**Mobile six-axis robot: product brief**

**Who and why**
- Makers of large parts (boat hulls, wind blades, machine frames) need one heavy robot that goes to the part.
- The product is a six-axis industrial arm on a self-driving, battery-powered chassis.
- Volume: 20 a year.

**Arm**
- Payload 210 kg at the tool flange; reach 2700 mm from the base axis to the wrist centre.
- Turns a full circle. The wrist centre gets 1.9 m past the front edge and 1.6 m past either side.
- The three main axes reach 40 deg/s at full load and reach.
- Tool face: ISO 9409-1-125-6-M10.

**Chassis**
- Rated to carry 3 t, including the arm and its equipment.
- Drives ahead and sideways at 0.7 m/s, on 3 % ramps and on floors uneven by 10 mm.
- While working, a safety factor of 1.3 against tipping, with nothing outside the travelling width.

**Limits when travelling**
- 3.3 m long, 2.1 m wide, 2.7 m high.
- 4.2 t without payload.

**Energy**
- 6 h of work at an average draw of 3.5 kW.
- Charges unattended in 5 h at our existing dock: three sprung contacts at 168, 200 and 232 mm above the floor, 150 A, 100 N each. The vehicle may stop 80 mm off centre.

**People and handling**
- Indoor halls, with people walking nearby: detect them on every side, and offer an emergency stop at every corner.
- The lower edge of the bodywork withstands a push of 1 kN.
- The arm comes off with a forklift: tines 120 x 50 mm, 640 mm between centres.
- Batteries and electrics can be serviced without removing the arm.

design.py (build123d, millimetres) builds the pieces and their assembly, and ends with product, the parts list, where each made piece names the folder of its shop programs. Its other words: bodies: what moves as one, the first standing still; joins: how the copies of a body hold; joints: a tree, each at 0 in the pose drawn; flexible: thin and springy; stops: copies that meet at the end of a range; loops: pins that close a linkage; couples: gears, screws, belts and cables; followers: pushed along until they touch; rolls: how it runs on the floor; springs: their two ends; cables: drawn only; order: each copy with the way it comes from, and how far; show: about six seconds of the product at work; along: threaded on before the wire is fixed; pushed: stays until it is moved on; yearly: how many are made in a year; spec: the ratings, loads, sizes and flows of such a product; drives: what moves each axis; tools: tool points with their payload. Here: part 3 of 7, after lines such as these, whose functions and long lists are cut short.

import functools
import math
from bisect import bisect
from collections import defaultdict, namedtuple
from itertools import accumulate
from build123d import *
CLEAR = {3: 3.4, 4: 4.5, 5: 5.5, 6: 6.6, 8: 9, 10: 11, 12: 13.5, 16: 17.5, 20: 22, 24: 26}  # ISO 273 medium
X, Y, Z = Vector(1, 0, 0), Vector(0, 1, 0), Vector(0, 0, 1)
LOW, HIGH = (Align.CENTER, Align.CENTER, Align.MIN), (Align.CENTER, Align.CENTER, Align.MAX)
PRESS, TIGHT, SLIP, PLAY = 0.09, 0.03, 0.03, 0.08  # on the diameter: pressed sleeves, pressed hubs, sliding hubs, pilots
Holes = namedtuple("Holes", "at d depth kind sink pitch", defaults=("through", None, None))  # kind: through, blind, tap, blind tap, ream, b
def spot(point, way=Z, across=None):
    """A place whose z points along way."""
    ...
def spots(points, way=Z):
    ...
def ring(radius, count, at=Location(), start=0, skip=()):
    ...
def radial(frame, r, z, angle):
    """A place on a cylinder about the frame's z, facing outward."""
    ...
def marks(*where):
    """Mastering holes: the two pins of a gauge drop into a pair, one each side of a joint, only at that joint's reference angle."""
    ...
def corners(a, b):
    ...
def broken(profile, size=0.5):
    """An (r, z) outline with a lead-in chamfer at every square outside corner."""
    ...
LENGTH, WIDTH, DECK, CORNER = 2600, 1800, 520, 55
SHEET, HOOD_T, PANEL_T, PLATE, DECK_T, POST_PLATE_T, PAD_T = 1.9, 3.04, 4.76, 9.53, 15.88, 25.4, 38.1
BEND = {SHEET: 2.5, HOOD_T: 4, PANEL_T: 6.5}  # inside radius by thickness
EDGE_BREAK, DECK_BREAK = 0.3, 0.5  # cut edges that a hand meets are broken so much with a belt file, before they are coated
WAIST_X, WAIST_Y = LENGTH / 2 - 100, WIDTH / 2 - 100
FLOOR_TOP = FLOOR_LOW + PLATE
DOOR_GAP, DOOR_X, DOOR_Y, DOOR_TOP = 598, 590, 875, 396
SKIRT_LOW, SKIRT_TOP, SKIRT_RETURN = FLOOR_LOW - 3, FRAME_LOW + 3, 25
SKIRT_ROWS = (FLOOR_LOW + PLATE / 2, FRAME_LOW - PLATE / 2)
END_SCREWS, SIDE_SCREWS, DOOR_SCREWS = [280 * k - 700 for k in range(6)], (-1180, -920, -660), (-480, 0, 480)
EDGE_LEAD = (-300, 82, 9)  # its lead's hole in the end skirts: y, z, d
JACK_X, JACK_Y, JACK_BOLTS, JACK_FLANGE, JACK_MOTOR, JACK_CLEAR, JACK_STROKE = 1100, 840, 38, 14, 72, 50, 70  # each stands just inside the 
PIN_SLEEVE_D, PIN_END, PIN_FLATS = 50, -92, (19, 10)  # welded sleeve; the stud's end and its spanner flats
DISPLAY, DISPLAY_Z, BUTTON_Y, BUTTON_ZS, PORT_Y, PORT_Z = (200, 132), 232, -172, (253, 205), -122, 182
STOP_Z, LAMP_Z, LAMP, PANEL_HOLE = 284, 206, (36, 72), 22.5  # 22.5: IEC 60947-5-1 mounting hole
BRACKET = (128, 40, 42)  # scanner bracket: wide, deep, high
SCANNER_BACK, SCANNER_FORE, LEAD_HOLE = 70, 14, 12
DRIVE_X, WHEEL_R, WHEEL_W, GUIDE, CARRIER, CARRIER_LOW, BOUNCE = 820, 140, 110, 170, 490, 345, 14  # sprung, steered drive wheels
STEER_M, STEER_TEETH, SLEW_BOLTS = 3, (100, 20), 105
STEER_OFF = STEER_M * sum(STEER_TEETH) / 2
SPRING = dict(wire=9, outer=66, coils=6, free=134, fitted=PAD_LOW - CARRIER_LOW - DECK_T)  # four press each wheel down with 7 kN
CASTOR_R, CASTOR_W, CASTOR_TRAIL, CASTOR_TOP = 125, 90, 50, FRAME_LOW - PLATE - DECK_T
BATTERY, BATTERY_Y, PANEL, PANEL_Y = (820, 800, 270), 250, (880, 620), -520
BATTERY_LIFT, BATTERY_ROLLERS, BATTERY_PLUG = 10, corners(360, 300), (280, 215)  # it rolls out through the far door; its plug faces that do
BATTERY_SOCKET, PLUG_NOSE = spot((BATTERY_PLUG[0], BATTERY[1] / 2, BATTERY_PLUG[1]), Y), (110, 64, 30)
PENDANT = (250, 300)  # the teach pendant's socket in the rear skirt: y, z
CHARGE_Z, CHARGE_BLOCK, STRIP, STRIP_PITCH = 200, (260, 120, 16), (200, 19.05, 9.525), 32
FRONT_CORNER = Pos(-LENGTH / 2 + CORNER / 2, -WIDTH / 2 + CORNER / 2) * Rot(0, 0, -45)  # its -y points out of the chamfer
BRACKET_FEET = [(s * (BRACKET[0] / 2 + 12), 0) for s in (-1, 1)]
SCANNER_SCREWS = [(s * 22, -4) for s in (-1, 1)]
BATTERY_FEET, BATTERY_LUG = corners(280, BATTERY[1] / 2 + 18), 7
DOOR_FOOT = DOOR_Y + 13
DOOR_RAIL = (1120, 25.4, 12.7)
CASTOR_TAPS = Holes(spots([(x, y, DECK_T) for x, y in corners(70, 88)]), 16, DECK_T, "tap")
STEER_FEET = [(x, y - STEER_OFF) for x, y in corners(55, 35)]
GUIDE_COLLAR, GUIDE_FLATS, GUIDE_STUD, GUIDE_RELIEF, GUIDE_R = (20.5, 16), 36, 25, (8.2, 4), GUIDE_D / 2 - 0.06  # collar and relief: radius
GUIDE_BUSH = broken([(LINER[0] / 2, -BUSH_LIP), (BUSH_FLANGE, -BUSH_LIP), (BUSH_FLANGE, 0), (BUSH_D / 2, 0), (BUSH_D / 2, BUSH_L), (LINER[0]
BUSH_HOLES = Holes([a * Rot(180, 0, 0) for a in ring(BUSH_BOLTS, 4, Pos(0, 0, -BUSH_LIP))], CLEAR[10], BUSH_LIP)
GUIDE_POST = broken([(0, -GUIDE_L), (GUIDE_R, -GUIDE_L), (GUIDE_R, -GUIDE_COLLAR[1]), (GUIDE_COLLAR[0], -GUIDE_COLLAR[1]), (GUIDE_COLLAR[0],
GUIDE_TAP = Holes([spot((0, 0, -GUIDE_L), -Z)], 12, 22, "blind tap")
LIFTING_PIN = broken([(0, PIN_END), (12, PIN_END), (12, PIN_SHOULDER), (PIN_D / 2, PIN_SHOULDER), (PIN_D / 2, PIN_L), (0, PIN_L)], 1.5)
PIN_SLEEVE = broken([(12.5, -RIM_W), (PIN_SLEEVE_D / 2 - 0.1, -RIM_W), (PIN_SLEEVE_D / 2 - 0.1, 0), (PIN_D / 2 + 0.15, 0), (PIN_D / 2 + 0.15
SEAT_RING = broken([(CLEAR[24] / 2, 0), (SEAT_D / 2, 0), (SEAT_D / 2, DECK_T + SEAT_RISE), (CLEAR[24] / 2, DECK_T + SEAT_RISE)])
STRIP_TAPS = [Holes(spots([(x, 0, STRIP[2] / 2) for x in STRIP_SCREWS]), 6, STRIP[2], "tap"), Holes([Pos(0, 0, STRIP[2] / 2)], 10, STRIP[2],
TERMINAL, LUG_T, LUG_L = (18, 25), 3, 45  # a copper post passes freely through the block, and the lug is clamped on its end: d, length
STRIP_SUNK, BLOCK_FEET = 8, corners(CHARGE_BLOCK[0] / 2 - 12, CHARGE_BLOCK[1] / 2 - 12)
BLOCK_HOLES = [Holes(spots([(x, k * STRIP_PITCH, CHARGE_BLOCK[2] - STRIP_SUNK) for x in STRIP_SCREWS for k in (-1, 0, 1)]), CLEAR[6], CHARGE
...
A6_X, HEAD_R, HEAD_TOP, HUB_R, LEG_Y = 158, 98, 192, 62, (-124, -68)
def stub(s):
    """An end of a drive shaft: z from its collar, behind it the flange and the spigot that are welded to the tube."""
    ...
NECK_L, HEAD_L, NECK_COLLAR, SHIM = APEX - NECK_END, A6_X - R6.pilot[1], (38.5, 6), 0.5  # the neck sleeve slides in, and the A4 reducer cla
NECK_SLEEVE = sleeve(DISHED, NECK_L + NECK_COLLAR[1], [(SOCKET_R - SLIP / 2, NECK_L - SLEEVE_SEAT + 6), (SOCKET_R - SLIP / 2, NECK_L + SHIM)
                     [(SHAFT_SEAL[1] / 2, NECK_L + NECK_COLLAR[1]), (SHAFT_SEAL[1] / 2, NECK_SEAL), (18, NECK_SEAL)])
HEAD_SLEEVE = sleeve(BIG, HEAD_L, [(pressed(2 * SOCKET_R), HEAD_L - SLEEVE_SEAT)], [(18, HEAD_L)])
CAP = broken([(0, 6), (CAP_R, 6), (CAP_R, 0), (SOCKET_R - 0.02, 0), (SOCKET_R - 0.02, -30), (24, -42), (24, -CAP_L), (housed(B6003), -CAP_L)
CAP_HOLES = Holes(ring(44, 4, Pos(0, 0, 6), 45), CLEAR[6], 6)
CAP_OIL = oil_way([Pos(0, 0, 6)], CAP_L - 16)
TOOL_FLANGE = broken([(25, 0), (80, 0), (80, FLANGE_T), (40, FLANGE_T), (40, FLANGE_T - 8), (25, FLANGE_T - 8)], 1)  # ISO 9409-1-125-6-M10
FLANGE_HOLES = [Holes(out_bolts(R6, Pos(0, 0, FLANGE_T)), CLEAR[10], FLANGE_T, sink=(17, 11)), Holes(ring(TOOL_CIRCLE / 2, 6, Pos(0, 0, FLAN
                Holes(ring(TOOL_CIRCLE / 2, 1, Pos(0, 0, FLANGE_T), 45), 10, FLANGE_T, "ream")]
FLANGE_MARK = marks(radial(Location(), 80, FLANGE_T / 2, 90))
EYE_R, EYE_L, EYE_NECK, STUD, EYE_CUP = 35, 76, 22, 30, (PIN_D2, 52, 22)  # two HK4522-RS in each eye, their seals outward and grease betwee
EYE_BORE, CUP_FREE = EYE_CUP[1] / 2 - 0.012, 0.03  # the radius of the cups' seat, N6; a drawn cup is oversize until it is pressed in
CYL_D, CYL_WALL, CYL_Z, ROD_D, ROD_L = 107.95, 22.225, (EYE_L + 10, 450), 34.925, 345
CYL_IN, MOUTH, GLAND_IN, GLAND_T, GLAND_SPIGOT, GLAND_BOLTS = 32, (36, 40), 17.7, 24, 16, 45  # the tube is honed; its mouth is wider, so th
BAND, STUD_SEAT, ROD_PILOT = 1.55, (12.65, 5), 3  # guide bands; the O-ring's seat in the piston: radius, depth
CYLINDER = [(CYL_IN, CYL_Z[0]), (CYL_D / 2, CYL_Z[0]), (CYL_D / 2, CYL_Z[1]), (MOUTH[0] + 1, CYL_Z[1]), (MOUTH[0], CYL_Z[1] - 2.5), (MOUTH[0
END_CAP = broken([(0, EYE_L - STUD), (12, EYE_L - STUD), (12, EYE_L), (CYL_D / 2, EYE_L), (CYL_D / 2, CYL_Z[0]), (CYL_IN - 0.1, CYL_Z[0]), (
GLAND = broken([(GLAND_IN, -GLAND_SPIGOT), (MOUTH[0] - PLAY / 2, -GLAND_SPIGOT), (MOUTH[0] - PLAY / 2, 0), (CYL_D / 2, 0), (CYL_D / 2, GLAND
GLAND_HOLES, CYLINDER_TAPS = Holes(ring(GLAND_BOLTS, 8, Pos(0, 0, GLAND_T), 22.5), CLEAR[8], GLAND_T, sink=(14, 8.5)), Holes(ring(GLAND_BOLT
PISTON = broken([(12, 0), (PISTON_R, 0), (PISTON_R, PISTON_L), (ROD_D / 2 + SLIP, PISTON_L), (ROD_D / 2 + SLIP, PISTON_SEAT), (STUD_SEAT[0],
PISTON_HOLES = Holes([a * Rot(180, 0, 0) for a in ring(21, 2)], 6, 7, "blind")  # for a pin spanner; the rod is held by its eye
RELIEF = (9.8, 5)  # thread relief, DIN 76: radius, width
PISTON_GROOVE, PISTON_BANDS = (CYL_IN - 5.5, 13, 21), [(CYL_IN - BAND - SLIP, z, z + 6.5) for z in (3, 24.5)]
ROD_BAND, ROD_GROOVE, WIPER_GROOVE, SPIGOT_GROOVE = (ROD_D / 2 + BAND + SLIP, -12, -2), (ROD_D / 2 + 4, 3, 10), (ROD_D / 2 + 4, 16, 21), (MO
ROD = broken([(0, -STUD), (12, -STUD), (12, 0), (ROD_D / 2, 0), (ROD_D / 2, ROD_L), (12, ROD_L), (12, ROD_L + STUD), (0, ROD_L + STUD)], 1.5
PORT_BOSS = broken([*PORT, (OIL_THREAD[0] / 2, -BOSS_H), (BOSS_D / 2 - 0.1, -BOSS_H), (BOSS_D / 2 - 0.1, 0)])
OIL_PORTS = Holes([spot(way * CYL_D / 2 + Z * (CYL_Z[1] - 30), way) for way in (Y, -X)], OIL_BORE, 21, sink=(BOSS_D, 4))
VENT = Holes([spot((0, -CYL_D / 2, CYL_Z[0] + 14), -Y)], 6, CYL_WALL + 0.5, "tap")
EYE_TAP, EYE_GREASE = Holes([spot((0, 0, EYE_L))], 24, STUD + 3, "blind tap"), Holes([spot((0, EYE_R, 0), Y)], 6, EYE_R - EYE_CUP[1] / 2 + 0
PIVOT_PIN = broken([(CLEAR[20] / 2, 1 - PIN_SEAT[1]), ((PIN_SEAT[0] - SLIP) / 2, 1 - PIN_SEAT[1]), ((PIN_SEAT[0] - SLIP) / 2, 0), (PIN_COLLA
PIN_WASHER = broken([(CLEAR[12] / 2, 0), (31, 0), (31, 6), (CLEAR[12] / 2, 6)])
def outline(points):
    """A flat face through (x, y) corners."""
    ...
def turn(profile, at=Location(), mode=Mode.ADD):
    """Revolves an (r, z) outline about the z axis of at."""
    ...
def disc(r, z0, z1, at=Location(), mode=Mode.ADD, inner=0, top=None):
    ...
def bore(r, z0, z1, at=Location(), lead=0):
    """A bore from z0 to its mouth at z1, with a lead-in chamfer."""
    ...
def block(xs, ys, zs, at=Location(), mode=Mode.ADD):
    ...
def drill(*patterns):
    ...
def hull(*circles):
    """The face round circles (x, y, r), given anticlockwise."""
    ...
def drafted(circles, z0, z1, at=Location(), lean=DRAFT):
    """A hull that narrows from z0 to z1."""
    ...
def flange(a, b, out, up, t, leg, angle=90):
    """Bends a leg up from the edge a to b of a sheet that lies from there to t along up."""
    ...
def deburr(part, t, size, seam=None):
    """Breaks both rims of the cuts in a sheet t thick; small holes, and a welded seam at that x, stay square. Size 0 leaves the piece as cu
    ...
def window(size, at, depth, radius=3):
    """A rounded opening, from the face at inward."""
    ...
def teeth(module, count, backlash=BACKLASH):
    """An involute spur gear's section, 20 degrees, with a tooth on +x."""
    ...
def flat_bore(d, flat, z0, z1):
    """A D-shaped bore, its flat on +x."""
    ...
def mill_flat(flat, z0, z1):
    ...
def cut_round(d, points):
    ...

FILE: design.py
def make_spring():
    with BuildPart() as p:
        disc(SPRING["outer"] / 2, 0, SPRING["fitted"], inner=SPRING["outer"] / 2 - SPRING["wire"])
    return p.part

def make_contact_block():
    with BuildPart() as p:
        with BuildSketch():
            RectangleRounded(*CHARGE_BLOCK[:2], 8)
        extrude(amount=CHARGE_BLOCK[2])
        for k in (-1, 0, 1):
            window(STRIP_POCKET, Pos(0, k * STRIP_PITCH, CHARGE_BLOCK[2]), STRIP_SUNK, 4)
        drill(*BLOCK_HOLES)
    return p.part


STRIP_POCKET = (STRIP[0] + 9, STRIP[1] + 0.35)


def make_contact_strip():
    with BuildPart() as p:
        Box(*STRIP)
        drill(*STRIP_TAPS)
    return p.part


# ---------------------------------------------------------------- skirts and enclosure
BENT, BENT_HOOD, BENT_THICK = (t + r for t, r in BEND.items())
CHAMFERS = [FRONT_CORNER, Pos(FRONT_CORNER.position.X, -FRONT_CORNER.position.Y) * Rot(0, 0, -135)]
DISPLAY_SCREWS = corners(DISPLAY[0] / 2 - 7, DISPLAY[1] / 2 - 7)


def on_end(y, z):
    return spot((-LENGTH / 2, y, z), -X, -Y)


def on_chamfer(corner, z):
    return corner * spot((0, 0, z), -Y)


def end_skirt(front, edge):
    x, back = -LENGTH / 2, BENT * math.tan(math.radians(22.5))
    y = WIDTH / 2 - CORNER - back
    with BuildPart() as p:
        block((x, x + SHEET), (-y, y), (SKIRT_LOW, SKIRT_TOP))
        for s in (-1, 1):
            flange((x, s * y, SKIRT_LOW), (x, s * y, SKIRT_TOP), Y * s, X, SHEET, CORNER * math.sqrt(2) - back, 45)
        deburr(p.part, SHEET, edge)
        drill(Holes([on_end(y, z) for y in END_SCREWS for z in SKIRT_ROWS], CLEAR[5], SHEET), Holes([on_chamfer(c, z) for c in CHAMFERS for z in (STOP_Z, LAMP_Z)], PANEL_HOLE, SHEET))
        drill(Holes([on_end(*EDGE_LEAD[:2])], EDGE_LEAD[2], SHEET))
        if front:
            window((DISPLAY[0] - 28, DISPLAY[1] - 28), on_end(0, DISPLAY_Z), SHEET)
            drill(Holes([on_end(u, DISPLAY_Z + v) for u, v in DISPLAY_SCREWS], CLEAR[4], SHEET), Holes([*[on_end(BUTTON_Y, z) for z in BUTTON_ZS], on_end(PORT_Y, PORT_Z)], PANEL_HOLE, SHEET))
        else:
            window((200, 104), on_end(0, CHARGE_Z), SHEET)
            drill(Holes([on_end(*PENDANT)], PANEL_HOLE, SHEET))
            drill(Holes([on_end(u, CHARGE_Z + v) for u, v in BLOCK_FEET], CLEAR[6], SHEET))
    return p.part


def make_front_skirt(edge=EDGE_BREAK):
    return end_skirt(True, edge)


def make_rear_skirt(edge=EDGE_BREAK):
    return end_skirt(False, edge)


def make_side_skirt(edge=EDGE_BREAK):
    x, y = -DOOR_GAP - BENT, -WIDTH / 2
    with BuildPart() as p:
        block((CORNER - LENGTH / 2 + 1.6, x), (y, y + SHEET), (SKIRT_LOW, SKIRT_TOP))
        flange((x, y, SKIRT_LOW), (x, y, SKIRT_TOP), X, Y, SHEET, SKIRT_RETURN - BENT)
        deburr(p.part, SHEET, edge)
        drill(Holes(spots([(u, y, z) for u in SIDE_SCREWS for z in SKIRT_ROWS], -Y), CLEAR[5], SHEET))
    return p.part


DOOR_HEAD = WAIST_Y + DOOR_RAIL[1] / 2


def make_door():
    x, y, low, top = DOOR_X - BENT, -DOOR_Y, FLOOR_TOP + BENT, DOOR_TOP - BENT
    with BuildPart() as p:
        block((-x, x), (y, y + SHEET), (low, top))
        flange((2 - x, y, top), (x - 2, y, top), Z, Y, SHEET, DOOR_Y - WAIST_Y - 1 - BENT)
        flange((2 - x, y + SHEET, low), (x - 2, y + SHEET, low), -Z, -Y, SHEET, 20)
        for s in (-1, 1):
            flange((s * x, y, low + 2), (s * x, y, top - 2), X * s, Y, SHEET, 60)
        drill(Holes(spots([p for u in DOOR_SCREWS for p in ((u, -DOOR_HEAD, DOOR_TOP), (u, -DOOR_FOOT, FLOOR_TOP + SHEET))]), CLEAR[5], SHEET))
    return p.part


def make_scanner_bracket():
    x, y, top = BRACKET[0] / 2, BRACKET[1] / 2, BRACKET[2]
    with BuildPart() as p:
        block((BENT - x, x - BENT), (-y, y), (top - SHEET, top))
        for s in (-1, 1):
            flange((s * (x - BENT), -y, top), (s * (x - BENT), y, top), X * s, -Z, SHEET, top - 2 * BENT)
            flange((s * (x - SHEET), -y, BENT), (s * (x - SHEET), y, BENT), -Z, X * s, SHEET, 17.5)
        drill(Holes(spots([(*q, SHEET) for q in BRACKET_FEET]), CLEAR[5], SHEET), Holes(spots([(*q, top) for q in SCANNER_SCREWS]), CLEAR[4], SHEET), Holes([Pos(0, 0, top)], LEAD_HOLE, SHEET))
    return p.part


def louvre_spots(first, columns):
    return [(first + i * LOUVRE_PITCH[0], LOUVRE_TOP - k * LOUVRE_PITCH[1]) for i in range(columns) for k in range(4)]


def hood():
    """The shape that a louvre tool lifts, open toward -y."""
    long, wide, high = LOUVRE
    with BuildPart() as p:
        extrude(outline([(0, -wide / 2, 0), (0, wide / 2, 0), (0, -wide / 2, high)]), long / 2, both=True)
        extrude(outline([(-long / 2, 0, 0), (long / 2, 0, 0), (long / 2 - high, 0, high), (high - long / 2, 0, high)]), wide, both=True, mode=Mode.INTERSECT)
    return p.part


# Enclosure panels, x across and y up: width, screw holes, louvres, openings (x, y, wide, high)
PANELS = {"front": (WIDTH, [(x, z) for x in LONG_SCREWS for z in RAIL_ZS], FRONT_LOUVRES, [(0, WINDOW_LOW + WINDOW[1] / 2, *WINDOW), TOP_SLOT]),
          "side": (HOUSE_D - 2 * SHEET, [(x, z) for x in SHORT_SCREWS for z in RAIL_ZS] + [(s * POST_X, z) for s in (-1, 1) for z in POST_SCREWS], SIDE_LOUVRES, []),
          "rear": (WIDTH / 2 - 1, [(x - WIDTH / 4, z) for x in REAR_SCREWS[3:] for z in RAIL_ZS], REAR_LOUVRES, [])}
FAN_HOLES = [(x + u, z + v) for x, z in FANS for u, v in FAN_SCREWS]
PANELS["fan"] = (PANELS["rear"][0], PANELS["rear"][1] + FAN_HOLES, (REAR_LOUVRES[0], 1), [(*q, FAN_WAY, FAN_WAY) for q in FANS])


def house_panel(name):
    wide, screws, louvres, openings = PANELS[name]
    lifted = hood()
    with BuildPart() as p:
        with BuildSketch():
            Rectangle(wide, POST_H, align=(Align.CENTER, Align.MIN))
            cut_round(PANEL_SCREW_HOLE, screws)
            for x, y, *size in openings:
                with Locations((x, y)):
                    Rectangle(*size, mode=Mode.SUBTRACT)
        extrude(amount=SHEET)
        deburr(p.part, SHEET, EDGE_BREAK)
        with Locations(*[(x, y, SHEET) for x, y in louvre_spots(*louvres)]):
            add(lifted)
        with Locations(*louvre_spots(*louvres)):
            add(lifted, mode=Mode.SUBTRACT)
    return p.part


def make_front_panel():
    return house_panel("front")


def make_side_panel():
    return house_panel("side")


def make_rear_panel():
    return house_panel("rear")


def make_fan_panel():
    return house_panel("fan")


ROOF_HOLES = [(s * POST_X, y) for s in (-1, 1) for y in ROOF_SCREWS]


def make_roof(edge=EDGE_BREAK):
    with BuildPart() as p:
        with BuildSketch():
            RectangleRounded(HOUSE_D, WIDTH, 2)
            cut_round(PANEL_SCREW_HOLE, ROOF_HOLES)
        extrude(amount=SHEET)
        deburr(p.part, SHEET, edge)
    return p.part


# ---------------------------------------------------------------- on the foot
def make_fork_eye():
    """x outward from the arm's middle, y up."""
    (a, b), (low, top), heel = EYE_Y, EYE_Z, FOOT_T + DECK_T
    with BuildPart() as p:
        with BuildSketch() as s:
            Polygon((a, top), (a, low + 6), (EYE_PAD[1] - 24, low), (EYE_PAD[1] + 8, heel + 18), (EYE_PAD[1] + 8, heel), (EYE_PAD[2] - 8, heel), (b, low), (b, top), align=None)
            fillet([v for v in s.vertices() if v.Y > low - 1 and abs(v.X - (a + b) / 2) > 100], 10)
            with Locations(((a + b) / 2, (low + top) / 2)):
                RectangleRounded(*EYE_SLOT, 8, mode=Mode.SUBTRACT)
        extrude(amount=EYE_T)
    return p.part


EYE_BOLT_HOLE = Holes([Pos(EYE_BOLT[0], 0, DECK_T)], CLEAR[16], DECK_T)


def sector(inner, outer, half, beyond=0):
    """A piece of a ring behind the A1 axis, half degrees to each side and then beyond along the tangent."""
    with BuildSketch() as s:
        Circle(outer)
        Circle(inner, mode=Mode.SUBTRACT)
        for k in (-1, 1):
            with Locations(Rot(0, 0, -k * half) * Pos(0, k * (beyond + outer))):
                Rectangle(3 * outer, 2 * outer, mode=Mode.SUBTRACT)
    return s.faces().sort_by(Axis.X)[0]


def stop_slot(less=0):
    slot = sector(DRAG_R - DRAG_W / 2 + less, DRAG_R + DRAG_W / 2 - less, DRAG_WAY + DRAG_HALF, CRUSH[2] - CRUSH_SEAT[1] - less)
    return slot.fillet_2d(6.8, slot.vertices())


def slider_tongue():
    return sector(DRAG_R - (DRAG_W - DRAG_PLAY) / 2, DRAG_R + (DRAG_W - DRAG_PLAY) / 2, DRAG_HALF)


def slider_flange():
    return sector(*DRAG_FLANGE[:2], DRAG_HALF)


def make_stop_plate(edge=DECK_BREAK):
    with BuildPart() as p:
        with BuildSketch():
            add(sector(R1.flange[0], *STOP_PLATE))
            with Locations(*[Rot(0, 0, a) * Pos(STOP_SEAT[0], s * (50 - STOP_SEAT[1])) for a, s in zip(STOP_BOLTS, (-1, 1))]):
                Rectangle(50, 100, align=(Align.MIN, Align.CENTER), mode=Mode.SUBTRACT)
        extrude(amount=PAD_T)
        deburr(p.part, PAD_T, edge)
        extrude(stop_slot(), PAD_T, dir=Z, mode=Mode.SUBTRACT)
        drill(STOP_PLATE_HOLES)
    return p.part


def make_stop_slider():
    with BuildPart() as p:
        extrude(slider_tongue(), -DRAG_LOW, dir=-Z)
        extrude(slider_flange(), DRAG_FLANGE[2], dir=Z)
        disc(DRAG_HEAD[0] / 2, 0, DRAG_HEAD[1], Pos(-DRAG_R, 0, DRAG_FLANGE[2]))
        drill(DRAG_TAPS, CRUSH_SEATS)
    return p.part


def make_stop_keeper():
    with BuildPart() as p:
        extrude(slider_flange(), DECK_T, dir=Z)
        drill(KEEPER_HOLES)
    return p.part


def make_fork_eye_pad():
    with BuildPart() as p:
        with BuildSketch():
            with Locations((EYE_PAD[0], 0)):
                RectangleRounded(EYE_X + EYE_T / 2 + 3 - EYE_PAD[0], EYE_PAD[2] - EYE_PAD[1], 6, align=(Align.MIN, Align.CENTER))
        extrude(amount=DECK_T)
        drill(EYE_BOLT_HOLE)
    return p.part


def on_box(y, z):
    return spot((BOX_X[0], y, z), -X, -Y)


BOX_WALL_TAPS = Holes([on_box(y + s * reach, z) for y, z, _, reach in SOCKETS.values() for s in (-1, 1)] + [on_box(RDC[0] + s * (RDC[2][0] / 2 + 9), RDC[1]) for s in (-1, 1)], 4, PANEL_T, "tap")
EARTH_STUD = (100, 130)
BOX_EARTH_TAP = Holes([on_box(*EARTH_STUD)], 6, PANEL_T, "tap")


def make_box_base():
    x, y, low = BOX_X[0], BOX_Y - BENT_THICK, FOOT_T + BENT_THICK
    with BuildPart() as p:
        block((x, x + PANEL_T), (-y, y), (low, BOX_TOP - 8))
        flange((x, 3 - y, low), (x, y - 3, low), -Z, X, PANEL_T, 122)
        for s in (-1, 1):
            flange((x, s * y, low + 14), (x, s * y, BOX_TOP - 14), Y * s, X, PANEL_T, 24)
            block((BOX_BOLT[0] - 26, BOX_BOLT[0] + 18), (s * (y - 14), s * (BOX_BOLT[1] + 18)), (FOOT_T, FOOT_T + PANEL_T))
        for u, v, size, _ in SOCKETS.values():
            window(size, on_box(u, v), PANEL_T)
        drill(BOX_TAPS, BOX_WALL_TAPS, BOX_EARTH_TAP, Holes(spots([(BOX_BOLT[0], s * BOX_BOLT[1], FOOT_T + PANEL_T) for s in (-1, 1)]), CLEAR[10], PANEL_T))
    return p.part


def make_box_hood():
    x, y, low = BOX_X[1] - BENT_HOOD, BOX_Y - BEND[HOOD_T], FOOT_T + PANEL_T + 1
    with BuildPart() as p:
        block((BOX_X[0], x), (-y, y), (BOX_TOP - HOOD_T, BOX_TOP))
        flange((x, 3 - y, BOX_TOP), (x, y - 3, BOX_TOP), X, -Z, HOOD_T, 130)
        for s in (-1, 1):
            flange((BOX_X[0], s * y, BOX_TOP), (x - 3, s * y, BOX_TOP), Y * s, -Z, HOOD_T, BOX_TOP - BENT_HOOD - low)
        extrude(outline([(x - 70, 0, low), (x, 0, low), (x, 0, low + 60)]), BOX_Y + 10, both=True, mode=Mode.SUBTRACT)
        drill(Holes([a * Pos(0, 0, HOOD_T) for a in BOX_TAPS.at], CLEAR[5], HOOD_T))
    return p.part


# ---------------------------------------------------------------- turned pieces, shafts and gears
def turned(profile, *holes, grooves=()):
    with BuildPart() as p:
        turn(profile)
        for r0, r1, z0, z1 in grooves:
            disc(r1, z0, z1, mode=Mode.SUBTRACT, inner=r0)
        drill(*holes)
    return p.part


def make_lifting_pin():
    with BuildPart() as p:
        turn(LIFTING_PIN)
        for s in (-1, 1):
            block((-15, 15), (s * PIN_FLATS[0] / 2, s * 15), (PIN_END, PIN_END + PIN_FLATS[1]), mode=Mode.SUBTRACT)
    return p.part


def make_pin_sleeve():
    return turned(PIN_SLEEVE)


def make_seat_ring():
    return turned(SEAT_RING)


def make_crush_tube():
    return turned(CRUSH_TUBE)


def make_guide_bush():
    return turned(GUIDE_BUSH, BUSH_HOLES)


def make_guide_post():
    with BuildPart() as p:
        turn(GUIDE_POST)
        disc(10, 0, GUIDE_RELIEF[1], mode=Mode.SUBTRACT, inner=GUIDE_RELIEF[0])
        for s in (-1, 1):  # spanner flats
            block((-25, 25), (s * GUIDE_FLATS / 2, s * 25), (-GUIDE_COLLAR[1], 0), mode=Mode.SUBTRACT)
        drill(GUIDE_TAP)
    return p.part


def make_neck_sleeve():
    return turned(NECK_SLEEVE)


def make_head_sleeve():
    return turned(HEAD_SLEEVE)


def make_neck_plug():
    return turned(PLUG, PLUG_OIL)


def make_bearing_cap():
    return turned(CAP, CAP_HOLES, *CAP_OIL)


def make_tool_flange():
    return turned(TOOL_FLANGE, *FLANGE_HOLES, FLANGE_MARK)


def make_cylinder():
    return turned(CYLINDER, OIL_PORTS, VENT, CYLINDER_TAPS)


def make_port_boss():
    return turned(PORT_BOSS)


def make_end_cap():
    return turned(END_CAP, grooves=[(RELIEF[0], 12, EYE_L - RELIEF[1], EYE_L)])


def make_gland():
    return turned(GLAND, GLAND_HOLES, grooves=[*[(ROD_D / 2, *g) for g in (ROD_BAND, ROD_GROOVE, WIPER_GROOVE)], (SPIGOT_GROOVE[0], MOUTH[0], *SPIGOT_GROOVE[1:])])


def make_piston():
    return turned(PISTON, PISTON_HOLES, grooves=[(r, CYL_IN, z0, z1) for r, z0, z1 in (PISTON_GROOVE, *PISTON_BANDS)])


def make_piston_rod():
    return turned(ROD, grooves=[(RELIEF[0], 12, z, z + RELIEF[1]) for z in (-RELIEF[1], ROD_L)])


def make_pivot_pin():
    return turned(PIVOT_PIN)


def make_pin_washer():
    return turned(PIN_WASHER)


def eye_outline():
    with BuildSketch() as s:
        Circle(EYE_R)
        Rectangle(2 * EYE_NECK, EYE_L, align=(Align.CENTER, Align.MIN))
        fillet([v for v in s.vertices() if 0 < v.Y < EYE_R and abs(abs(v.X) - EYE_NECK) < 0.1], 12)
    return s.face()


def make_balancer_eye():
    with BuildPart() as p:
        extrude(eye_outline().moved(ALONG_X), EYE_W / 2, both=True)
        bore(EYE_BORE, -EYE_W / 2, EYE_W / 2, ALONG_X, 0.5)
        drill(EYE_TAP, EYE_GREASE)
    return p.part


def make_gear_case():
    with BuildPart() as p:
        turn(CASE_BLANK)
        bore(IDLER_ROOM, CASE_WALL, CASE_STEP, Pos(*IDLER_SPOT))
        for q, top in zip(SHAFT_SPOTS, SHAFT_SEATS):
            bore(SHAFT_ROOM, top, CASE_L, Pos(*q))
            bore(SHAFT_SEAT, top - SHAFT_BEARING[2], top, Pos(*q), 0.5)
            bore(SHAFT_SHOULDER / 2, 0, top, Pos(*q))
            bore(SHAFT_SEAT, top - SHAFT_PAIR + SHAFT_BEARING[2], top - SHAFT_PAIR - SEAL_GAP, Pos(*q), 0.5)
            bore(SHAFT_SEAL[1] / 2, top - SHAFT_PAIR - SEAL_GAP, 0, Pos(*q), 0.5)
            bore(SHAFT_ROOM, 0, -CASE_BOSS[1], Pos(*q))
        for a in CASE_BOLTS:
            extrude(hull((0, 0, FLUTE_R), (20, 0, FLUTE_R)).moved(a * Pos(0, 0, CASE_LIP)), CASE_L, dir=Z, mode=Mode.SUBTRACT)
        drill(*CASE_HOLES, *CASE_BACK_HOLES, *CASE_OIL, CASE_MARK)
    return p.part


def shaft_stub(s):
    with BuildPart() as p:
        turn(stub(s))
        mill_flat(SHAFT_FLAT, s.length - s.flat, s.length)
    return p.part


def make_pinion_stub():
    return shaft_stub(PINION_STUB)


def make_motor_stub():
    return shaft_stub(MOTOR_STUB)


CROSS_FLATS = [(0, SMALL.back - SMALL.toe), (A6_GEAR_Y - SMALL.toe, CROSS_CORE_L)]


def make_drive_shaft():
    with BuildPart() as p:
        disc(SHAFT_TUBE[0] / 2, 0, SHAFT_L, inner=SHAFT_TUBE[0] / 2 - SHAFT_TUBE[1])
    return p.part


def make_core_shaft():
    with BuildPart() as p:
        turn(CORE_SHAFT)
        mill_flat(SMALL.flat, 0, CORE_FLATS[0])
        mill_flat(SMALL.flat, CORE_L - CORE_FLATS[1], CORE_L)
    return p.part


def make_cross_core():
    with BuildPart() as p:
        turn(CROSS_CORE)
        for z0, z1 in CROSS_FLATS:
            mill_flat(SMALL.flat, z0, z1)
    return p.part


def make_tube_shaft():
    with BuildPart() as p:
        turn(TUBE)
        mill_flat(DISHED.flat, 0, DISHED.back - DISHED.toe)
        mill_flat(DISHED.flat, TUBE_L - CASE_FACE, TUBE_L)
    return p.part


def cut_teeth(module, count, z0, z1):
    extrude((Face(Wire.make_circle(module * count / 2 + module + 2)) - teeth(module, count)).moved(Pos(0, 0, z0)), z1 - z0, dir=Z, mode=Mode.SUBTRACT)


def make_cross_shaft():
    with BuildPart() as p:
        turn(CROSS_SHAFT)
        cut_teeth(SPUR_M, PINION_Z, A5_GEAR_Y, A5_GEAR_Y + DRUM_FACE)
        mill_flat(DISHED.flat, DISHED.toe, DISHED.back)
    return p.part


KEY_AT = spot((10 - AXLE_KEY[2], 0, (A6_GEAR_Y + AXLE_END) / 2), X, Z)


def make_wrist_axle():
    with BuildPart() as p:
        turn(AXLE)
        mill_flat(BIG.flat, -BIG.back, -BIG.toe)
        with BuildSketch(Plane(KEY_AT)):
            SlotOverall(AXLE_KEY[1], AXLE_KEY[0])
        extrude(amount=AXLE_KEY[2] + 1, mode=Mode.SUBTRACT)
    return p.part


def gear_blank(g):
    tip, hub = g.module * (g.teeth + 2) / 2, [(g.hub[0], g.face), g.hub, (g.bore / 2, g.hub[1])] if g.hub else [(g.bore / 2, g.face)]
    return broken([(g.bore / 2, 0), (tip, 0), (tip, g.face), *hub], 0.3)


def spur_gear(g, *holes):
    with BuildPart() as p:
        turn(gear_blank(g))
        cut_teeth(g.module, g.teeth, 0, g.face)
        if g.key:
            block((0, g.key[1]), (-g.key[0] / 2, g.key[0] / 2), (0, 50), mode=Mode.SUBTRACT)
        drill(*holes)
    return p.part


def make_a1_pinion():
    return spur_gear(A1_PINION, A1_PINION_TAP)

def make_idler():
    return spur_gear(IDLER)


def make_a4_wheel():
    return spur_gear(A4_WHEEL)


def make_a5_wheel():
    return spur_gear(A5_WHEEL)


def make_a6_wheel():
    return spur_gear(A6_WHEEL)


# ---------------------------------------------------------------- standard parts
def make_screw(kind, m, length):
    """ISO 4762 cap, ISO 7380 button, ISO 7045 pan or ISO 4017 hexagon head; the shank points to -z."""
    with BuildPart() as p:
        disc(m / 2, -length, 0)
        if kind == "ISO4017":
            with BuildSketch():
                RegularPolygon(0.75 * m, 6, major_radius=False)
            extrude(amount=0.625 * m)
        else:
            r, high = {"ISO4762": ({4: 3.5, 5: 4.25, 6: 5, 8: 6.5, 10: 8}.get(m, 0.75 * m), m), "ISO7380": ({4: 3.8, 5: 4.75, 6: 5.25}.get(m, m), 0.55 * m), "ISO7045": (2.8, 2.4)}[kind]
            turn([(0, 0), (r, 0), *([(r, 0.9 * high), (0.9 * r, high)] if kind == "ISO4762" else [(r, 0.2 * high), (0.8 * r, 0.65 * high), (0.45 * r, high)]), (0, high)])
            with BuildSketch(Plane.XY.offset(high)):
                RegularPolygon((0.4 if kind == "ISO4762" else 0.3) * m, 6, major_radius=False)
            extrude(amount=-0.55 * high, mode=Mode.SUBTRACT)
    return p.part


def make_ring(inner, outer, high):
    with BuildPart() as p:
        disc(outer / 2, 0, high, inner=inner / 2)
    return p.part


def make_hexagon(bore_d, flats, high, stud=0):
    with BuildPart() as p:
        with BuildSketch():
            RegularPolygon(flats / 2, 6, major_radius=False)
        extrude(amount=high)
        bore(bore_d / 2, 2 if stud else 0, high)
        if stud:
            disc(bore_d / 2, -stud, 0)
    return p.part


def make_dowel(d, length):
    return turned([(0, 0), (0.4 * d, 0), (d / 2, 0.1 * d), (d / 2, length - 0.1 * d), (0.4 * d, length), (0, length)])


def make_bearing(size, inner):
    d, outer, wide = size
    split_d = d + 0.32 * (outer - d)
    return make_ring(d, split_d, wide) if inner else make_ring(split_d + 0.06, outer, wide)


def make_ridged_bearing(size, inner):
    """The row of balls is drawn as a ridge on the inner ring."""
    d, outer, wide = size
    r, play = (d + 0.32 * (outer - d)) / 2, 0.03 * (not inner)
    race = [(r + play + out * 0.15 * (outer - d), wide * f) for out, f in ((0, 0), (0, 0.25), (1, 0.4), (1, 0.6), (0, 0.75), (0, 1))]
    return turned([*race, ((d if inner else outer) / 2, wide), ((d if inner else outer) / 2, 0)])


def make_o_ring(d, cord):
    with BuildPart() as p:
        Torus((d + cord) / 2, cord / 2)
    return p.part


def make_seal(groove, runs_on):
    """A lip or piston seal in its groove; free, its lip stands a fifth of the groove's depth beyond the face that it runs on."""
    r, z0, z1 = groove
    lip, back = runs_on + (runs_on - r) / 5, runs_on - math.copysign(0.2, runs_on - r)
    return turned([(r, z0 + 0.3), (back, z0 + 0.3), (lip, z0 + 1.5), (back, z0 + 3), (back, z1 - 0.3), (r, z1 - 0.3)])


def make_shaft_seal(d, outer, wide):  # its lip faces +z
    r, back, lip = outer / 2 + 0.1, d / 2 + 0.2, d / 2 - 0.2
    return turned([(back, 0), (r, 0), (r, wide), (back, wide), (lip, 0.75 * wide), (back, 0.5 * wide)])


def make_band(groove, way):  # its split is left off
    r, z0, z1 = groove
    return turned([(r, z0 + 0.1), (r + way * BAND, z0 + 0.1), (r + way * BAND, z1 - 0.1), (r, z1 - 0.1)])


def make_stud_part(m, stud, head, socket=0):
    """A nipple, vent or buffer: its thread points to -z, and head is its (r, z) outline."""
    with BuildPart() as p:
        turn([(0, -stud), (m / 2, -stud), (m / 2, 0), *head, (0, head[-1][1])])
        if socket:
            with BuildSketch(Plane.XY.offset(head[-1][1])):
                RegularPolygon(socket / 2, 6, major_radius=False)
            extrude(amount=-socket, mode=Mode.SUBTRACT)
    return p.part


def make_locating_pin(diamond):
    with BuildPart() as p:
        turn([(0, -DECK_T), (7, -DECK_T), (8.01, 2 - DECK_T), (8.01, 0), (7.97, 0), (7.97, 18), (6, 24), (0, 24)])
        if diamond:  # relieved toward the round pin
            with BuildSketch():
                Circle(9)
                Polygon((10, 0), (0, 6), (-10, 0), (0, -6), align=None, mode=Mode.SUBTRACT)
            extrude(amount=24, mode=Mode.SUBTRACT)
    return p.part


def make_diamond_pin(d, length):
    """Its lower half is pressed in. Its head bears on two lands at +-y, a fifth of d wide, so the distance to the round dowel may stray by 0.07 along x."""
    shank, head = (d + TIGHT) / 2, (d - SLIP) / 2
    with BuildPart() as p:
        turn([(0, 0), (0.4 * d, 0), (shank, 0.1 * d), (shank, length / 2), (head, length / 2), (head, length - 0.1 * d), (0.4 * d, length), (0, length)])
        with BuildSketch(Plane.XY.offset(length / 2)):
            Circle(d)
            Polygon((0.3 * d, 0), (0, 0.75 * d), (-0.3 * d, 0), (0, -0.75 * d), align=None, mode=Mode.SUBTRACT)
        extrude(amount=length / 2, mode=Mode.SUBTRACT)
    return p.part


def make_key():
    with BuildPart() as p:
        with BuildSketch():
            SlotOverall(AXLE_KEY[1], AXLE_KEY[0])
        extrude(amount=AXLE_KEY[0])
    return p.part


def make_set_screw(m, length):  # ISO 4026; also a plug, DIN 906, without its taper
    with BuildPart() as p:
        turn([(0, -length), (m / 2 - 0.6, -length), (m / 2, 0.6 - length), (m / 2, 0), (0, 0)])
        with BuildSketch():
            RegularPolygon(m / 4, 6, major_radius=False)
        extrude(amount=-0.4 * length, mode=Mode.SUBTRACT)
    return p.part


def make_lock_nut():  # ISO 7040 M24
    with BuildPart() as p:
        add(make_hexagon(24, 36, 21.5))
        disc(17, 21.5, 28.7, inner=12, top=14.4)
    return p.part


def make_grommet(way, hole, length, lip, bell=0):
    """A rubber sleeve that is pressed into a hole, its lip on z = 0; bell widens its mouth for a bend."""
    r = hole / 2 + 0.1 * (hole - way)  # the hole squeezes its wall by a sixth
    return turned([(way / 2 + bell, lip), (hole / 2 + lip, lip), (hole / 2 + lip, 0), (r, 0), (r, -length), (way / 2, -length)])


def make_window_plug():
    x, z, long, wide = LINK_WINDOW
    with BuildPart() as p:
        add(drafted([(x + s * (long - wide) / 2, z, wide / 2 - 0.9) for s in (-1, 1)], 160, 145, SIDE))
    return p.part


def make_mitre_gear(g):
    """Zerol bevel teeth, 45 degrees; the apex is the origin, and a tooth stands on +x."""  # the curve of the teeth is left off
    r, m, c = g.module * g.teeth / 2, g.module, math.sqrt(0.5)
    toe = 1 - g.face * c / r
    tooth = [(-1.35 * m, 0.98 * m), (-0.5 * m, 0.86 * m), (0, 0.72 * m), (0.5 * m, 0.52 * m), (m, 0.27 * m)]
    heel = [Vector(r + h * c, s * w, r - h * c) for s in (-1, 1) for h, w in tooth[::-s]]
    root = (r - 1.25 * m * c, r + 1.25 * m * c)
    with BuildPart() as p:
        turn([(0, g.toe), (root[0] * toe - 2, g.toe), (root[0] * toe, root[1] * toe), root, (root[0] - 2, root[1] + 2), (g.hub, root[1] + 2), (g.hub, g.back - 0.4), (g.nose, g.back - 0.4), (g.nose, g.back), (0, g.back)])
        with PolarLocations(0, g.teeth):
            add(Solid.make_loft([Wire.make_polygon([q * k for q in heel]) for k in (0.995, toe + 0.005)], True))
        flat_bore(g.bore + g.fit, g.flat + max(g.fit, 0) / 2, 0, g.back)
    return p.part


def make_pinion(d, flat, face, fit=-TIGHT):
    with BuildPart() as p:
        extrude(teeth(SPUR_M, PINION_Z), face, dir=Z)
        flat_bore(d + fit, flat + fit / 2, 0, face)
    return p.part


def key_height(m):
    return m.shaft / 2 + min(3, 0.4 * m.key)


# Splines DIN 5480: 24 x 1.25 x 18 for A4 and A5, 17 x 1 x 15 for A6. At peak torque their flanks bear 9 and 16 MPa; each hub is pressed on its shaft, and holds twice that torque by friction alone
Coupling = namedtuple("Coupling", "motor r start length screw spline d flat hub")
WRIST_COUPLING, HAND_COUPLING = Coupling(WRIST, 17, 8, 80, 6, (24, 1.25, 18), SHAFT_D, SHAFT_FLAT, MOTOR_STUB.flat), Coupling(HAND, 12, 6, 42, 4, (17, 1, 15), SMALL.bore, SMALL.flat, CORE_FLATS[1])


def coupling_screw(c):
    return spot((-c.r, 0, (c.start + c.motor.stub) / 2), -X)


def spline_section(d, module, count, play=0):
    """Its flanks are drawn straight."""
    tip, root, lean = d / 2 - 0.1 * module + 3 * play, d / 2 - 1.1 * module + 3 * play, math.tan(math.radians(30))
    half = lambda r: (math.pi * (d - 1.1 * module) / count / 4 + play - (r - (d - 1.1 * module) / 2) * lean) / r
    return outline([(r * math.cos(a := math.tau * k / count + s * half(r)), r * math.sin(a)) for k in range(count) for s, r in ((-1, root), (-1, tip), (1, tip), (1, root))])


def make_coupling(c):
    """A sleeve with a keyed bore and a set screw for the motor, and a spline in which the shaft's hub slides; z is the motor's."""
    m, end = c.motor, c.start + c.length
    with BuildPart() as p:
        disc(c.r, c.start, end)
        bore((m.shaft + SLIP) / 2, m.stub + 0.5, c.start, lead=0.5)
        block((0, key_height(m) + 0.3), (-m.key / 2, m.key / 2), (c.start, m.stub + 0.5), mode=Mode.SUBTRACT)
        extrude(spline_section(*c.spline, SLIP).moved(Pos(0, 0, end)), end - m.stub - 0.5, dir=-Z, mode=Mode.SUBTRACT)
        disc(c.spline[0] / 2 - 1.5, end - 2, end, mode=Mode.SUBTRACT, top=c.spline[0] / 2 + 0.5)  # lead-in
        drill(Holes([coupling_screw(c)], c.screw, c.r))
    return p.part


def make_spline_hub(c):  # z from the shaft's end
    with BuildPart() as p:
        extrude(spline_section(*c.spline), c.hub, dir=Z)
        turn([(c.spline[0] / 2 - 1.5, 0), (c.spline[0] / 2, 0), (c.spline[0] / 2, 1.5)], mode=Mode.SUBTRACT)  # lead-in
        flat_bore(c.d - TIGHT, c.flat, 0, c.hub)
    return p.part


# ---------------------------------------------------------------- servos and reducers: z along the shaft, from the mounting face
def servo_rooms(m):
    """Radius, back and front of the stator, the brake and the resolver."""
    return [(0.4 * m.side, -0.6 * m.length, -m.lip - 10), (0.3 * m.side, -0.82 * m.length, -0.66 * m.length), (0.17 * m.side, -0.96 * m.length, -0.86 * m.length)]


def make_servo_case(m):
    half = m.side / 2
    with BuildPart() as p:
        with BuildSketch():
            Rectangle(m.side, m.side)
            Circle(m.circle / 2 + 1.1 * m.screw, mode=Mode.INTERSECT)
        extrude(amount=-m.lip)
        with BuildSketch(Plane.XY.offset(-m.lip)):
            Rectangle(m.side - 4, m.side - 4)
            with PolarLocations(m.circle / 2 - 0.8 * m.screw - 2, 4, 45):
                RectangleRounded(m.side, 2.4 * m.screw + 6, m.screw, align=(Align.MIN, Align.CENTER), mode=Mode.SUBTRACT)
        extrude(amount=m.lip - 0.8 * m.length)
        with BuildSketch(Plane.XY.offset(-0.8 * m.length)):
            RegularPolygon(min(half - 4, m.circle / 2 - 0.8 * m.screw - 3), 8, major_radius=False, rotation=22.5)
        extrude(amount=-0.1 * m.length)
        turn([(0, -0.85 * m.length), (0.4 * m.side, -0.85 * m.length), (0.39 * m.side, 8 - m.length), (0.35 * m.side, -m.length), (0, -m.length)])
        disc((m.pilot - PLAY) / 2, 0, 3.5)
        block((0.3 * m.side, half + 10), (-PLUG_PITCH * 0.8, PLUG_PITCH * 0.8), (-0.83 * m.length, -0.73 * m.length))
        for s in (-1, 1):  # power and resolver plugs
            disc(11, -PLUG_ENDS[1] * m.length, -PLUG_ENDS[0] * m.length, Pos(half + 10, s * PLUG_PITCH / 2))
        for room in servo_rooms(m):
            bore(*room)
        bore(m.shaft / 2 + 0.05, -0.9 * m.length, 3.5)
        drill(Holes([a * Rot(180, 0, 0) for a in servo_bolts(m, Pos(0, 0, -m.lip))], CLEAR[m.screw], m.lip))
    return p.part


def make_servo_cap(m):
    """The screw cap over the shaft's rear end."""
    return turned([(0, -m.length), (10, -m.length), (10, -m.length - 2), (8, -m.length - 4), (0, -m.length - 4)])


def make_servo_rotor(m):
    _, back, front = servo_rooms(m)[0]
    with BuildPart() as p:
        disc(m.shaft / 2, -0.95 * m.length, 4)
        disc(m.shaft / 2 + 0.006, 4, m.stub)  # k6
        disc(0.24 * m.side, back + 0.2, front - 0.2)
        block((0, key_height(m)), (-m.key / 2, m.key / 2), (8, m.stub - 2))
    return p.part


def make_servo_part(m, k):  # stator, brake or resolver
    r, back, front = servo_rooms(m)[k]
    with BuildPart() as p:
        disc(r, back, front, inner=m.shaft / 2 + 0.3 if k else 0.24 * m.side + 0.8)
    return p.part


SOLID_INPUT = {R2: (23, 72), R3: (23, 66), R6: (10, 31)}  # input's radius, crank circle
HOLLOW_INPUT, CABLE_TUBE = {R1: (CABLE_BORE, 50), R4: (13, 24), R5: (13, 24)}, (CABLE_BORE - 3, CABLE_BORE - 1)


def races(r):
    """Where the two main bearings and the lip seal begin."""
    return r.out[1] + 1, r.body[1] - 2.2 * r.race, r.body[1] - 0.7 * r.race


def make_reducer_case(r):
    (fr, f0, f1), (pr, back), (br, top), (o, low, _) = r[:4]
    inner, room = o + r.race, min(o - 4 - 8 * (r is R1), pr - 6)
    with BuildPart() as p:
        disc(pr - PLAY / 2, -back, 0)
        disc(fr, f0, f1)
        disc(br - PLAY / 2, 0, top)
        bore(inner, low - 0.5, top)
        disc(inner, races(r)[0] + 1.5 * r.race, races(r)[1], inner=o + 0.5)  # pin ring
        if r in SOLID_INPUT:
            bore(o + 4 if r is not R6 else room, low - 16, low)
            bore(SOLID_INPUT[r][0] + 2, -back, low)
        elif r is R1:
            bore(room, -back, low)
        else:
            bore(HOLLOW_INPUT[r][1] + 0.1, -back, low)
            for a in out_bolts(r, Rot(0, 0, -A5 * (r is R5))):
                bore(10, -back, low, a)
        if r in (R2, R3):
            bore(MAIN.pilot / 2, 4 - back, -back)
            drill(Holes(servo_bolts(MAIN), MAIN.screw, back))
        sink = {R1: (30, f1 - 24), R5: (14, 9)}.get(r)
        drill(Holes([a * (Rot(180, 0, 0) if r is R5 else Location()) for a in case_bolts(r, Pos(0, 0, f0 if r is R5 else f1))], CLEAR[r.bolts[2]], f1 - f0, sink=sink))
        if r is R1:
            drill(STOP_CASE_TAPS, marks(radial(Location(), fr, 120, A1_MARK)))
            for a in case_bolts(r):
                block((0, 40), (-14, 14), (24, 64), a, Mode.SUBTRACT)
    return p.part


def crank_spots(r):
    return ring(SOLID_INPUT[r][1], 3, Pos(0, 0, r.out[1]), 60 * (r is R6))


def make_reducer_output(r):
    o, low, top = r.out
    with BuildPart() as p:
        turn(broken([(0, low), (o, low), (o, top), (0, top)]))
        disc(o + r.race / 2, low, races(r)[0] - 0.05)  # the shoulder behind the main bearings
        if r is R1:
            disc(o + 1, top - 6, top, mode=Mode.SUBTRACT, inner=o - PLAY / 2)
        elif r is not R4:
            disc({R5: SOCKET_R, R6: 25}.get(r, SPIGOT[0]) - PLAY / 2, top, top + SPIGOT[1])
        if r in SOLID_INPUT:
            bore(SOLID_INPUT[r][0] + 0.1, low, top - 8)
            for a in crank_spots(r):
                bore(0.09 * o, 0, top - low - 10, a)
            drill(Holes(out_bolts(r, Pos(0, 0, top)), r.out_bolts[2], 2 * r.out_bolts[2]))
        else:
            bore(HOLLOW_INPUT[r][1] + 0.1, low, top + SPIGOT[1])
            if r is R1:  # the cable tube keeps the harness off the input, which turns 63 times as fast
                turn([(CABLE_TUBE[0], -2), (68, -2), (68, low), (58, low), (58, 2), (CABLE_TUBE[1], 2), (CABLE_TUBE[1], top + GEAR_ROOM[1] + TUBE_SEAL[1] + 3), (CABLE_TUBE[0], top + GEAR_ROOM[1] + TUBE_SEAL[1] + 3)])
            if r is R4:
                bore(NECK_COLLAR[0], top - NECK_COLLAR[1], top, lead=0.5)
            if r is not R1:
                drill(Holes([out_dowel(r, Pos(0, 0, top))], OUT_DOWEL[0] + SLIP, OUT_DOWEL[1] / 2 + 1))
            m = r.out_bolts[2]
            drill(Holes([a * Rot(180, 0, 0) for a in out_bolts(r, Pos(0, 0, low))], CLEAR[m], top - low, sink=(1.5 * m + 2, OUT_SUNK[r])))
    return p.part


def make_reducer_input(r):
    with BuildPart() as p:
        if r is R1:
            disc(HOLLOW_INPUT[r][1], 4, r.out[2] + BATH_FLOOR + 2)
            for z0, z1 in ((4, r.out[1] - 0.1), (r.out[2] + 0.1, r.out[2] + 2)):  # thrust collars
                disc(HOLLOW_INPUT[r][1] + 5, z0, z1)
            extrude(teeth(A1_M, A1_TEETH[0], 0.2).moved(Pos(0, 0, r.out[2] + BATH_FLOOR + 2)), A1_FACE, dir=Z)
            bore(CABLE_BORE, 0, 200)
        elif r in HOLLOW_INPUT:
            end, face = (A4_GEAR_Z - CASE_L, CASE_FACE) if r is R4 else (A5_SEAT.position.Y - A5_GEAR_Y - DRUM_FACE, DRUM_FACE)
            disc(HOLLOW_INPUT[r][1], end + face, r.out[2] - 10)
            disc((A4_WHEEL.bore + TIGHT) / 2, end, end + face)
            block((0, 23), (-4, 4), (end, end + face))
            bore(HOLLOW_INPUT[r][0], end, r.out[2])
            bore(B6804[1] / 2 + 0.02, end + B6804[2], end)  # the wheel's press closes this seat by 0.02; the ring is bonded in, so that the bearing keeps its play
        elif r is R6:
            turn([(0, BIG.toe - A6_X), (10, BIG.toe - A6_X), (10, BIG.back + B6004[2] - A6_X), (11.5, BIG.back + B6004[2] - A6_X), (11.5, -14), (10, -14), (10, 30), (0, 30)])
            mill_flat(BIG.flat, BIG.toe - A6_X, BIG.back - A6_X)
        else:
            disc(SOLID_INPUT[r][0], -14, r.out[2] - 8.1)
            disc(SOLID_INPUT[r][0] + 5, 0.1, 2.5)  # the unit's own bearing locates the input
            bore((MAIN.shaft + SLIP) / 2, MAIN.stub - r.pilot[1] + 1, -14, lead=0.5)
            block((0, key_height(MAIN) + 0.3), (-MAIN.key / 2, MAIN.key / 2), (-14, MAIN.stub - r.pilot[1] + 1), mode=Mode.SUBTRACT)
    return p.part


def make_crankshaft(r):  # with its spur gear, drawn to the pitch circle
    with BuildPart() as p:
        disc(SOLID_INPUT[r][1] - SOLID_INPUT[r][0] - 0.3, -13, -2)
        disc(0.09 * r.out[0], -2, r.out[2] - r.out[1] - 10)
    return p.part


def make_race(r):  # main bearing
    return make_ring(2 * r.out[0] + 0.1, 2 * (r.out[0] + r.race), 1.5 * r.race)


def make_reducer_seal(r):
    return make_shaft_seal(2 * r.out[0], 2 * (r.out[0] + r.race), 0.7 * r.race)


# ---------------------------------------------------------------- running gear
AXLE_AT = spot((0, 0, WHEEL_R), Y)
RING_LOW = CARRIER_LOW - 30


def make_slewing_ring():
    with BuildPart() as p:
        disc(122, RING_LOW, CARRIER_LOW, inner=80)
        drill(Holes(ring(SLEW_BOLTS, 8, Pos(0, 0, CARRIER_LOW), 22.5), 10, 22))
    return p.part


def make_wheel_fork():
    with BuildPart() as p:
        extrude(teeth(STEER_M, STEER_TEETH[0], 0.25).moved(Pos(0, 0, RING_LOW)), 24, dir=Z)
        bore(122.1, RING_LOW, CARRIER_LOW)
        disc(140, RING_LOW - 16, RING_LOW - 0.1, inner=85)
        disc(140, RING_LOW - 1, RING_LOW, inner=123)
        for s in (-1, 1):
            block((s * 40, s * 95), (62, 84), (WHEEL_R, RING_LOW - 15))
        disc(100, 62, 84, AXLE_AT)
        bore(40.1, 62, 84, AXLE_AT)
    return p.part


def make_traction_motor():
    with BuildPart() as p:
        turn([(0, 120), (40.1, 120), (40.1, 84), (98, 84), (98, 150), (82, 154), (82, 285), (62, 290), (62, 335), (0, 335)], AXLE_AT)
        block((-40, 40), (215, 280), (WHEEL_R + 60, WHEEL_R + 125))
    return p.part


def make_traction_hub():
    with BuildPart() as p:
        turn([(0, -20), (70, -20), (70, 61.8), (40, 61.8), (40, 119.8), (0, 119.8)], AXLE_AT)
    return p.part


def make_drive_wheel():
    with BuildPart() as p:
        turn(broken([(WHEEL_R - 25, -WHEEL_W / 2), (WHEEL_R, -WHEEL_W / 2), (WHEEL_R, WHEEL_W / 2), (70, WHEEL_W / 2), (70, -20), (WHEEL_R - 25, -20)], 4), AXLE_AT)
    return p.part


def make_steering_motor():
    top = CARRIER_LOW + DECK_T
    with BuildPart() as p:
        block((-66, 66), (-45, 45), (top, top + 10))
        block((-42, 42), (-42, 42), (top, top + 86))
        turn([(0, 40), (40, 40), (40, 165), (33, 168), (33, 200), (0, 200)], spot((0, 0, top + 46), -Y))
        bore(14.05, top, top + 50)
        drill(Holes(spots([(x, y + STEER_OFF, top + 10) for x, y in STEER_FEET]), CLEAR[8], 10))
    return p.part


def make_steering_pinion():
    with BuildPart() as p:
        extrude(teeth(STEER_M, STEER_TEETH[1], 0.25).moved(Pos(0, 0, RING_LOW)), 24, dir=Z)
        disc(14, RING_LOW, CARRIER_LOW + DECK_T + 49.8)
    return p.part


CASTOR_AXLE = spot((CASTOR_TRAIL, 0, CASTOR_R), Y)


def make_castor_top():
    with BuildPart() as p:
        with BuildSketch(Plane.XY.offset(CASTOR_TOP)):
            RectangleRounded(184, 220, 16)
        extrude(amount=-14)
        turn([(0, CASTOR_TOP - 14), (70, CASTOR_TOP - 14), (70, CASTOR_TOP - 32), (25, CASTOR_TOP - 32), (25, CASTOR_TOP - 58), (36, CASTOR_TOP - 58), (36, CASTOR_TOP - 68), (0, CASTOR_TOP - 68)])
        drill(Holes([Pos(0, 0, CASTOR_TOP - DECK_T) * a for a in CASTOR_TAPS.at], CLEAR[16], 14))
    return p.part


def make_castor_fork():
    y, top = CASTOR_W / 2 + 1, CASTOR_TOP - 32.1
    with BuildPart() as p:
        disc(76, top - 25.8, top, inner=25.05)
        for s in (-1, 1):
            extrude(outline([(-48, s * y, top - 10), (48, s * y, top - 10), (CASTOR_TRAIL + 34, s * y, CASTOR_R - 28), (CASTOR_TRAIL - 30, s * y, CASTOR_R - 28)]), 12, dir=Y * s)
        disc(17.5, -y - 16, y + 16, CASTOR_AXLE)
    return p.part


def make_castor_wheel():
    y = CASTOR_W / 2
    with BuildPart() as p:
        turn(broken([(17.55, -y - 0.8), (42, -y - 0.8), (42, -12), (95, -12), (95, -y), (CASTOR_R, -y), (CASTOR_R, y), (95, y), (95, 12), (42, 12), (42, y + 0.8), (17.55, y + 0.8)], 3), CASTOR_AXLE)
    return p.part


JACK_COLLAR = (236, 250)


def make_jack():
    low = CASTOR_TOP - JACK_FLANGE
    with BuildPart() as p:
        with BuildSketch(Plane.XY.offset(low)):
            RectangleRounded(100, 100, 10)
        extrude(amount=JACK_FLANGE)
        disc(40, JACK_CLEAR + 16, low)
        disc(30, 170, low - 10, Pos(0, -JACK_MOTOR))
        block((-22, 22), (-JACK_MOTOR, 0), (low - 50, low - 10))
        bore(30.05, 0, JACK_COLLAR[1])
        bore(34.1, JACK_COLLAR[0] - JACK_STROKE, JACK_COLLAR[1])
        drill(Holes(spots([(*q, CASTOR_TOP) for q in corners(JACK_BOLTS, JACK_BOLTS)]), CLEAR[10], JACK_FLANGE))
    return p.part


def make_jack_ram():
    return turned([(0, JACK_CLEAR), (42, JACK_CLEAR), (42, JACK_CLEAR + 12), (30, JACK_CLEAR + 12), (30, JACK_COLLAR[0]), (34, JACK_COLLAR[0]), (34, JACK_COLLAR[1]), (0, JACK_COLLAR[1])])


# ---------------------------------------------------------------- electrics
def make_unit(size, fins=False):
    """A cased unit with a foot at each end."""
    with BuildPart() as p:
        Box(*size, align=LOW)
        fillet(p.edges().filter_by(Axis.Z), 4)
        Box(size[0] + 34, 24, 4, align=LOW)
        if fins:
            with Locations((0, 0, size[2])), GridLocations(12, 1, int(size[0] / 12) - 2, 1):
                Box(7, size[1], 24, mode=Mode.SUBTRACT)
        drill(Holes(spots([(s * (size[0] / 2 + 9), 0, 4) for s in (-1, 1)]), CLEAR[4], 4))
    return p.part


def make_battery():  # its rollers are drawn fast to it
    with BuildPart() as p:
        with Locations((0, 0, BATTERY_LIFT)):
            Box(*BATTERY, align=LOW)
        fillet(p.edges().filter_by(Axis.Z), 12)
        window((BATTERY[0] - 60, BATTERY[1] - 60), Pos(0, 0, BATTERY_LIFT + BATTERY[2]), 3, 12)
        window(PLUG_NOSE[:2], BATTERY_SOCKET, PLUG_NOSE[2], 8)
        for q in BATTERY_ROLLERS:
            disc(25, -15, 15, spot((*q, 25), X))
        for x in (-260, 20):  # handles
            block((x - 70, x + 70), (BATTERY[1] / 2, BATTERY[1] / 2 + 50), (140, 156))
            block((x - 55, x + 55), (BATTERY[1] / 2, BATTERY[1] / 2 + 35), (140, 156), mode=Mode.SUBTRACT)
        for x, y in BATTERY_FEET:
            block((x - 30, x + 30), (y - 20, y + 20), (0, BATTERY_LUG))
            block((x - 30, x + 30), (math.copysign(BATTERY[1] / 2 - 20, y), math.copysign(BATTERY[1] / 2, y)), (0, BATTERY_LIFT))
            if y < 0:  # the inner feet are forks
                block((x - 5.5, x + 5.5), (y - 20, y + 6), (0, BATTERY_LUG), mode=Mode.SUBTRACT)
        drill(Holes(spots([(x, y, BATTERY_LUG) for x, y in BATTERY_FEET if y > 0]), CLEAR[8], BATTERY_LUG))
    return p.part


def make_battery_plug():
    with BuildPart() as p:
        Box(130, 84, 44, align=LOW)
        fillet(p.edges().filter_by(Axis.X), 6)
        with BuildSketch():
            RectangleRounded(*PLUG_NOSE[:2], 8)
        extrude(amount=1 - PLUG_NOSE[2])
    return p.part


def make_terminal_post():
    with BuildPart() as p:
        turn([(0, -8), (5, -8), (5, 0), (TERMINAL[0] / 2, 0), (TERMINAL[0] / 2, TERMINAL[1]), (0, TERMINAL[1])])
        for s in (-1, 1):  # spanner flats
            block((-10, 10), (s * 8, s * 10), (14, TERMINAL[1]), mode=Mode.SUBTRACT)
        drill(Holes([Pos(0, 0, TERMINAL[1])], 10, 17))
    return p.part


def make_cable_lug():
    with BuildPart() as p:
        extrude(hull((0, 0, 10), (-18, 0, 7)), LUG_T, dir=Z)
        disc(7, 17, LUG_L, spot((0, 0, 7), -X))
        bore(5.25, 0, LUG_T)
    return p.part


def make_conduit_holder():
    far = HOLDER_AT.position.Y + HOLDER_TAP.sink[1] - HOLDER_RING.Y
    loop = Pos(0, 0, HOLDER_TAP.sink[1]) * HOLDER_AT.inverse() * spot(HOLDER_RING, (Vector(HOSE_LOOP) - HOLDER_RING).normalized(), Z.cross(Vector(HOSE_LOOP) - HOLDER_RING))
    with BuildPart() as p:
        turn([(0, -15), (6, -15), (6, 0), (10, 0), (10, far), (0, far)])
        disc(CONDUIT / 2 + 7, -24, 24, loop)
        bore(CONDUIT / 2, -50, 50, loop)
    return p.part


def make_fan():
    with BuildPart() as p:
        with BuildSketch():
            RectangleRounded(150, 150, 6)
        extrude(amount=9)
        Box(FAN_WAY - 2, FAN_WAY - 2, 40, align=HIGH)
        bore(57, -40, 4)
        with Locations((0, 0, 4)), GridLocations(1, 9, 1, 12):  # finger guard
            Box(112, 6, 5, align=LOW, mode=Mode.SUBTRACT)
        drill(Holes(spots([(*q, 0) for q in FAN_SCREWS], -Z), 4, 7.5))
    return p.part
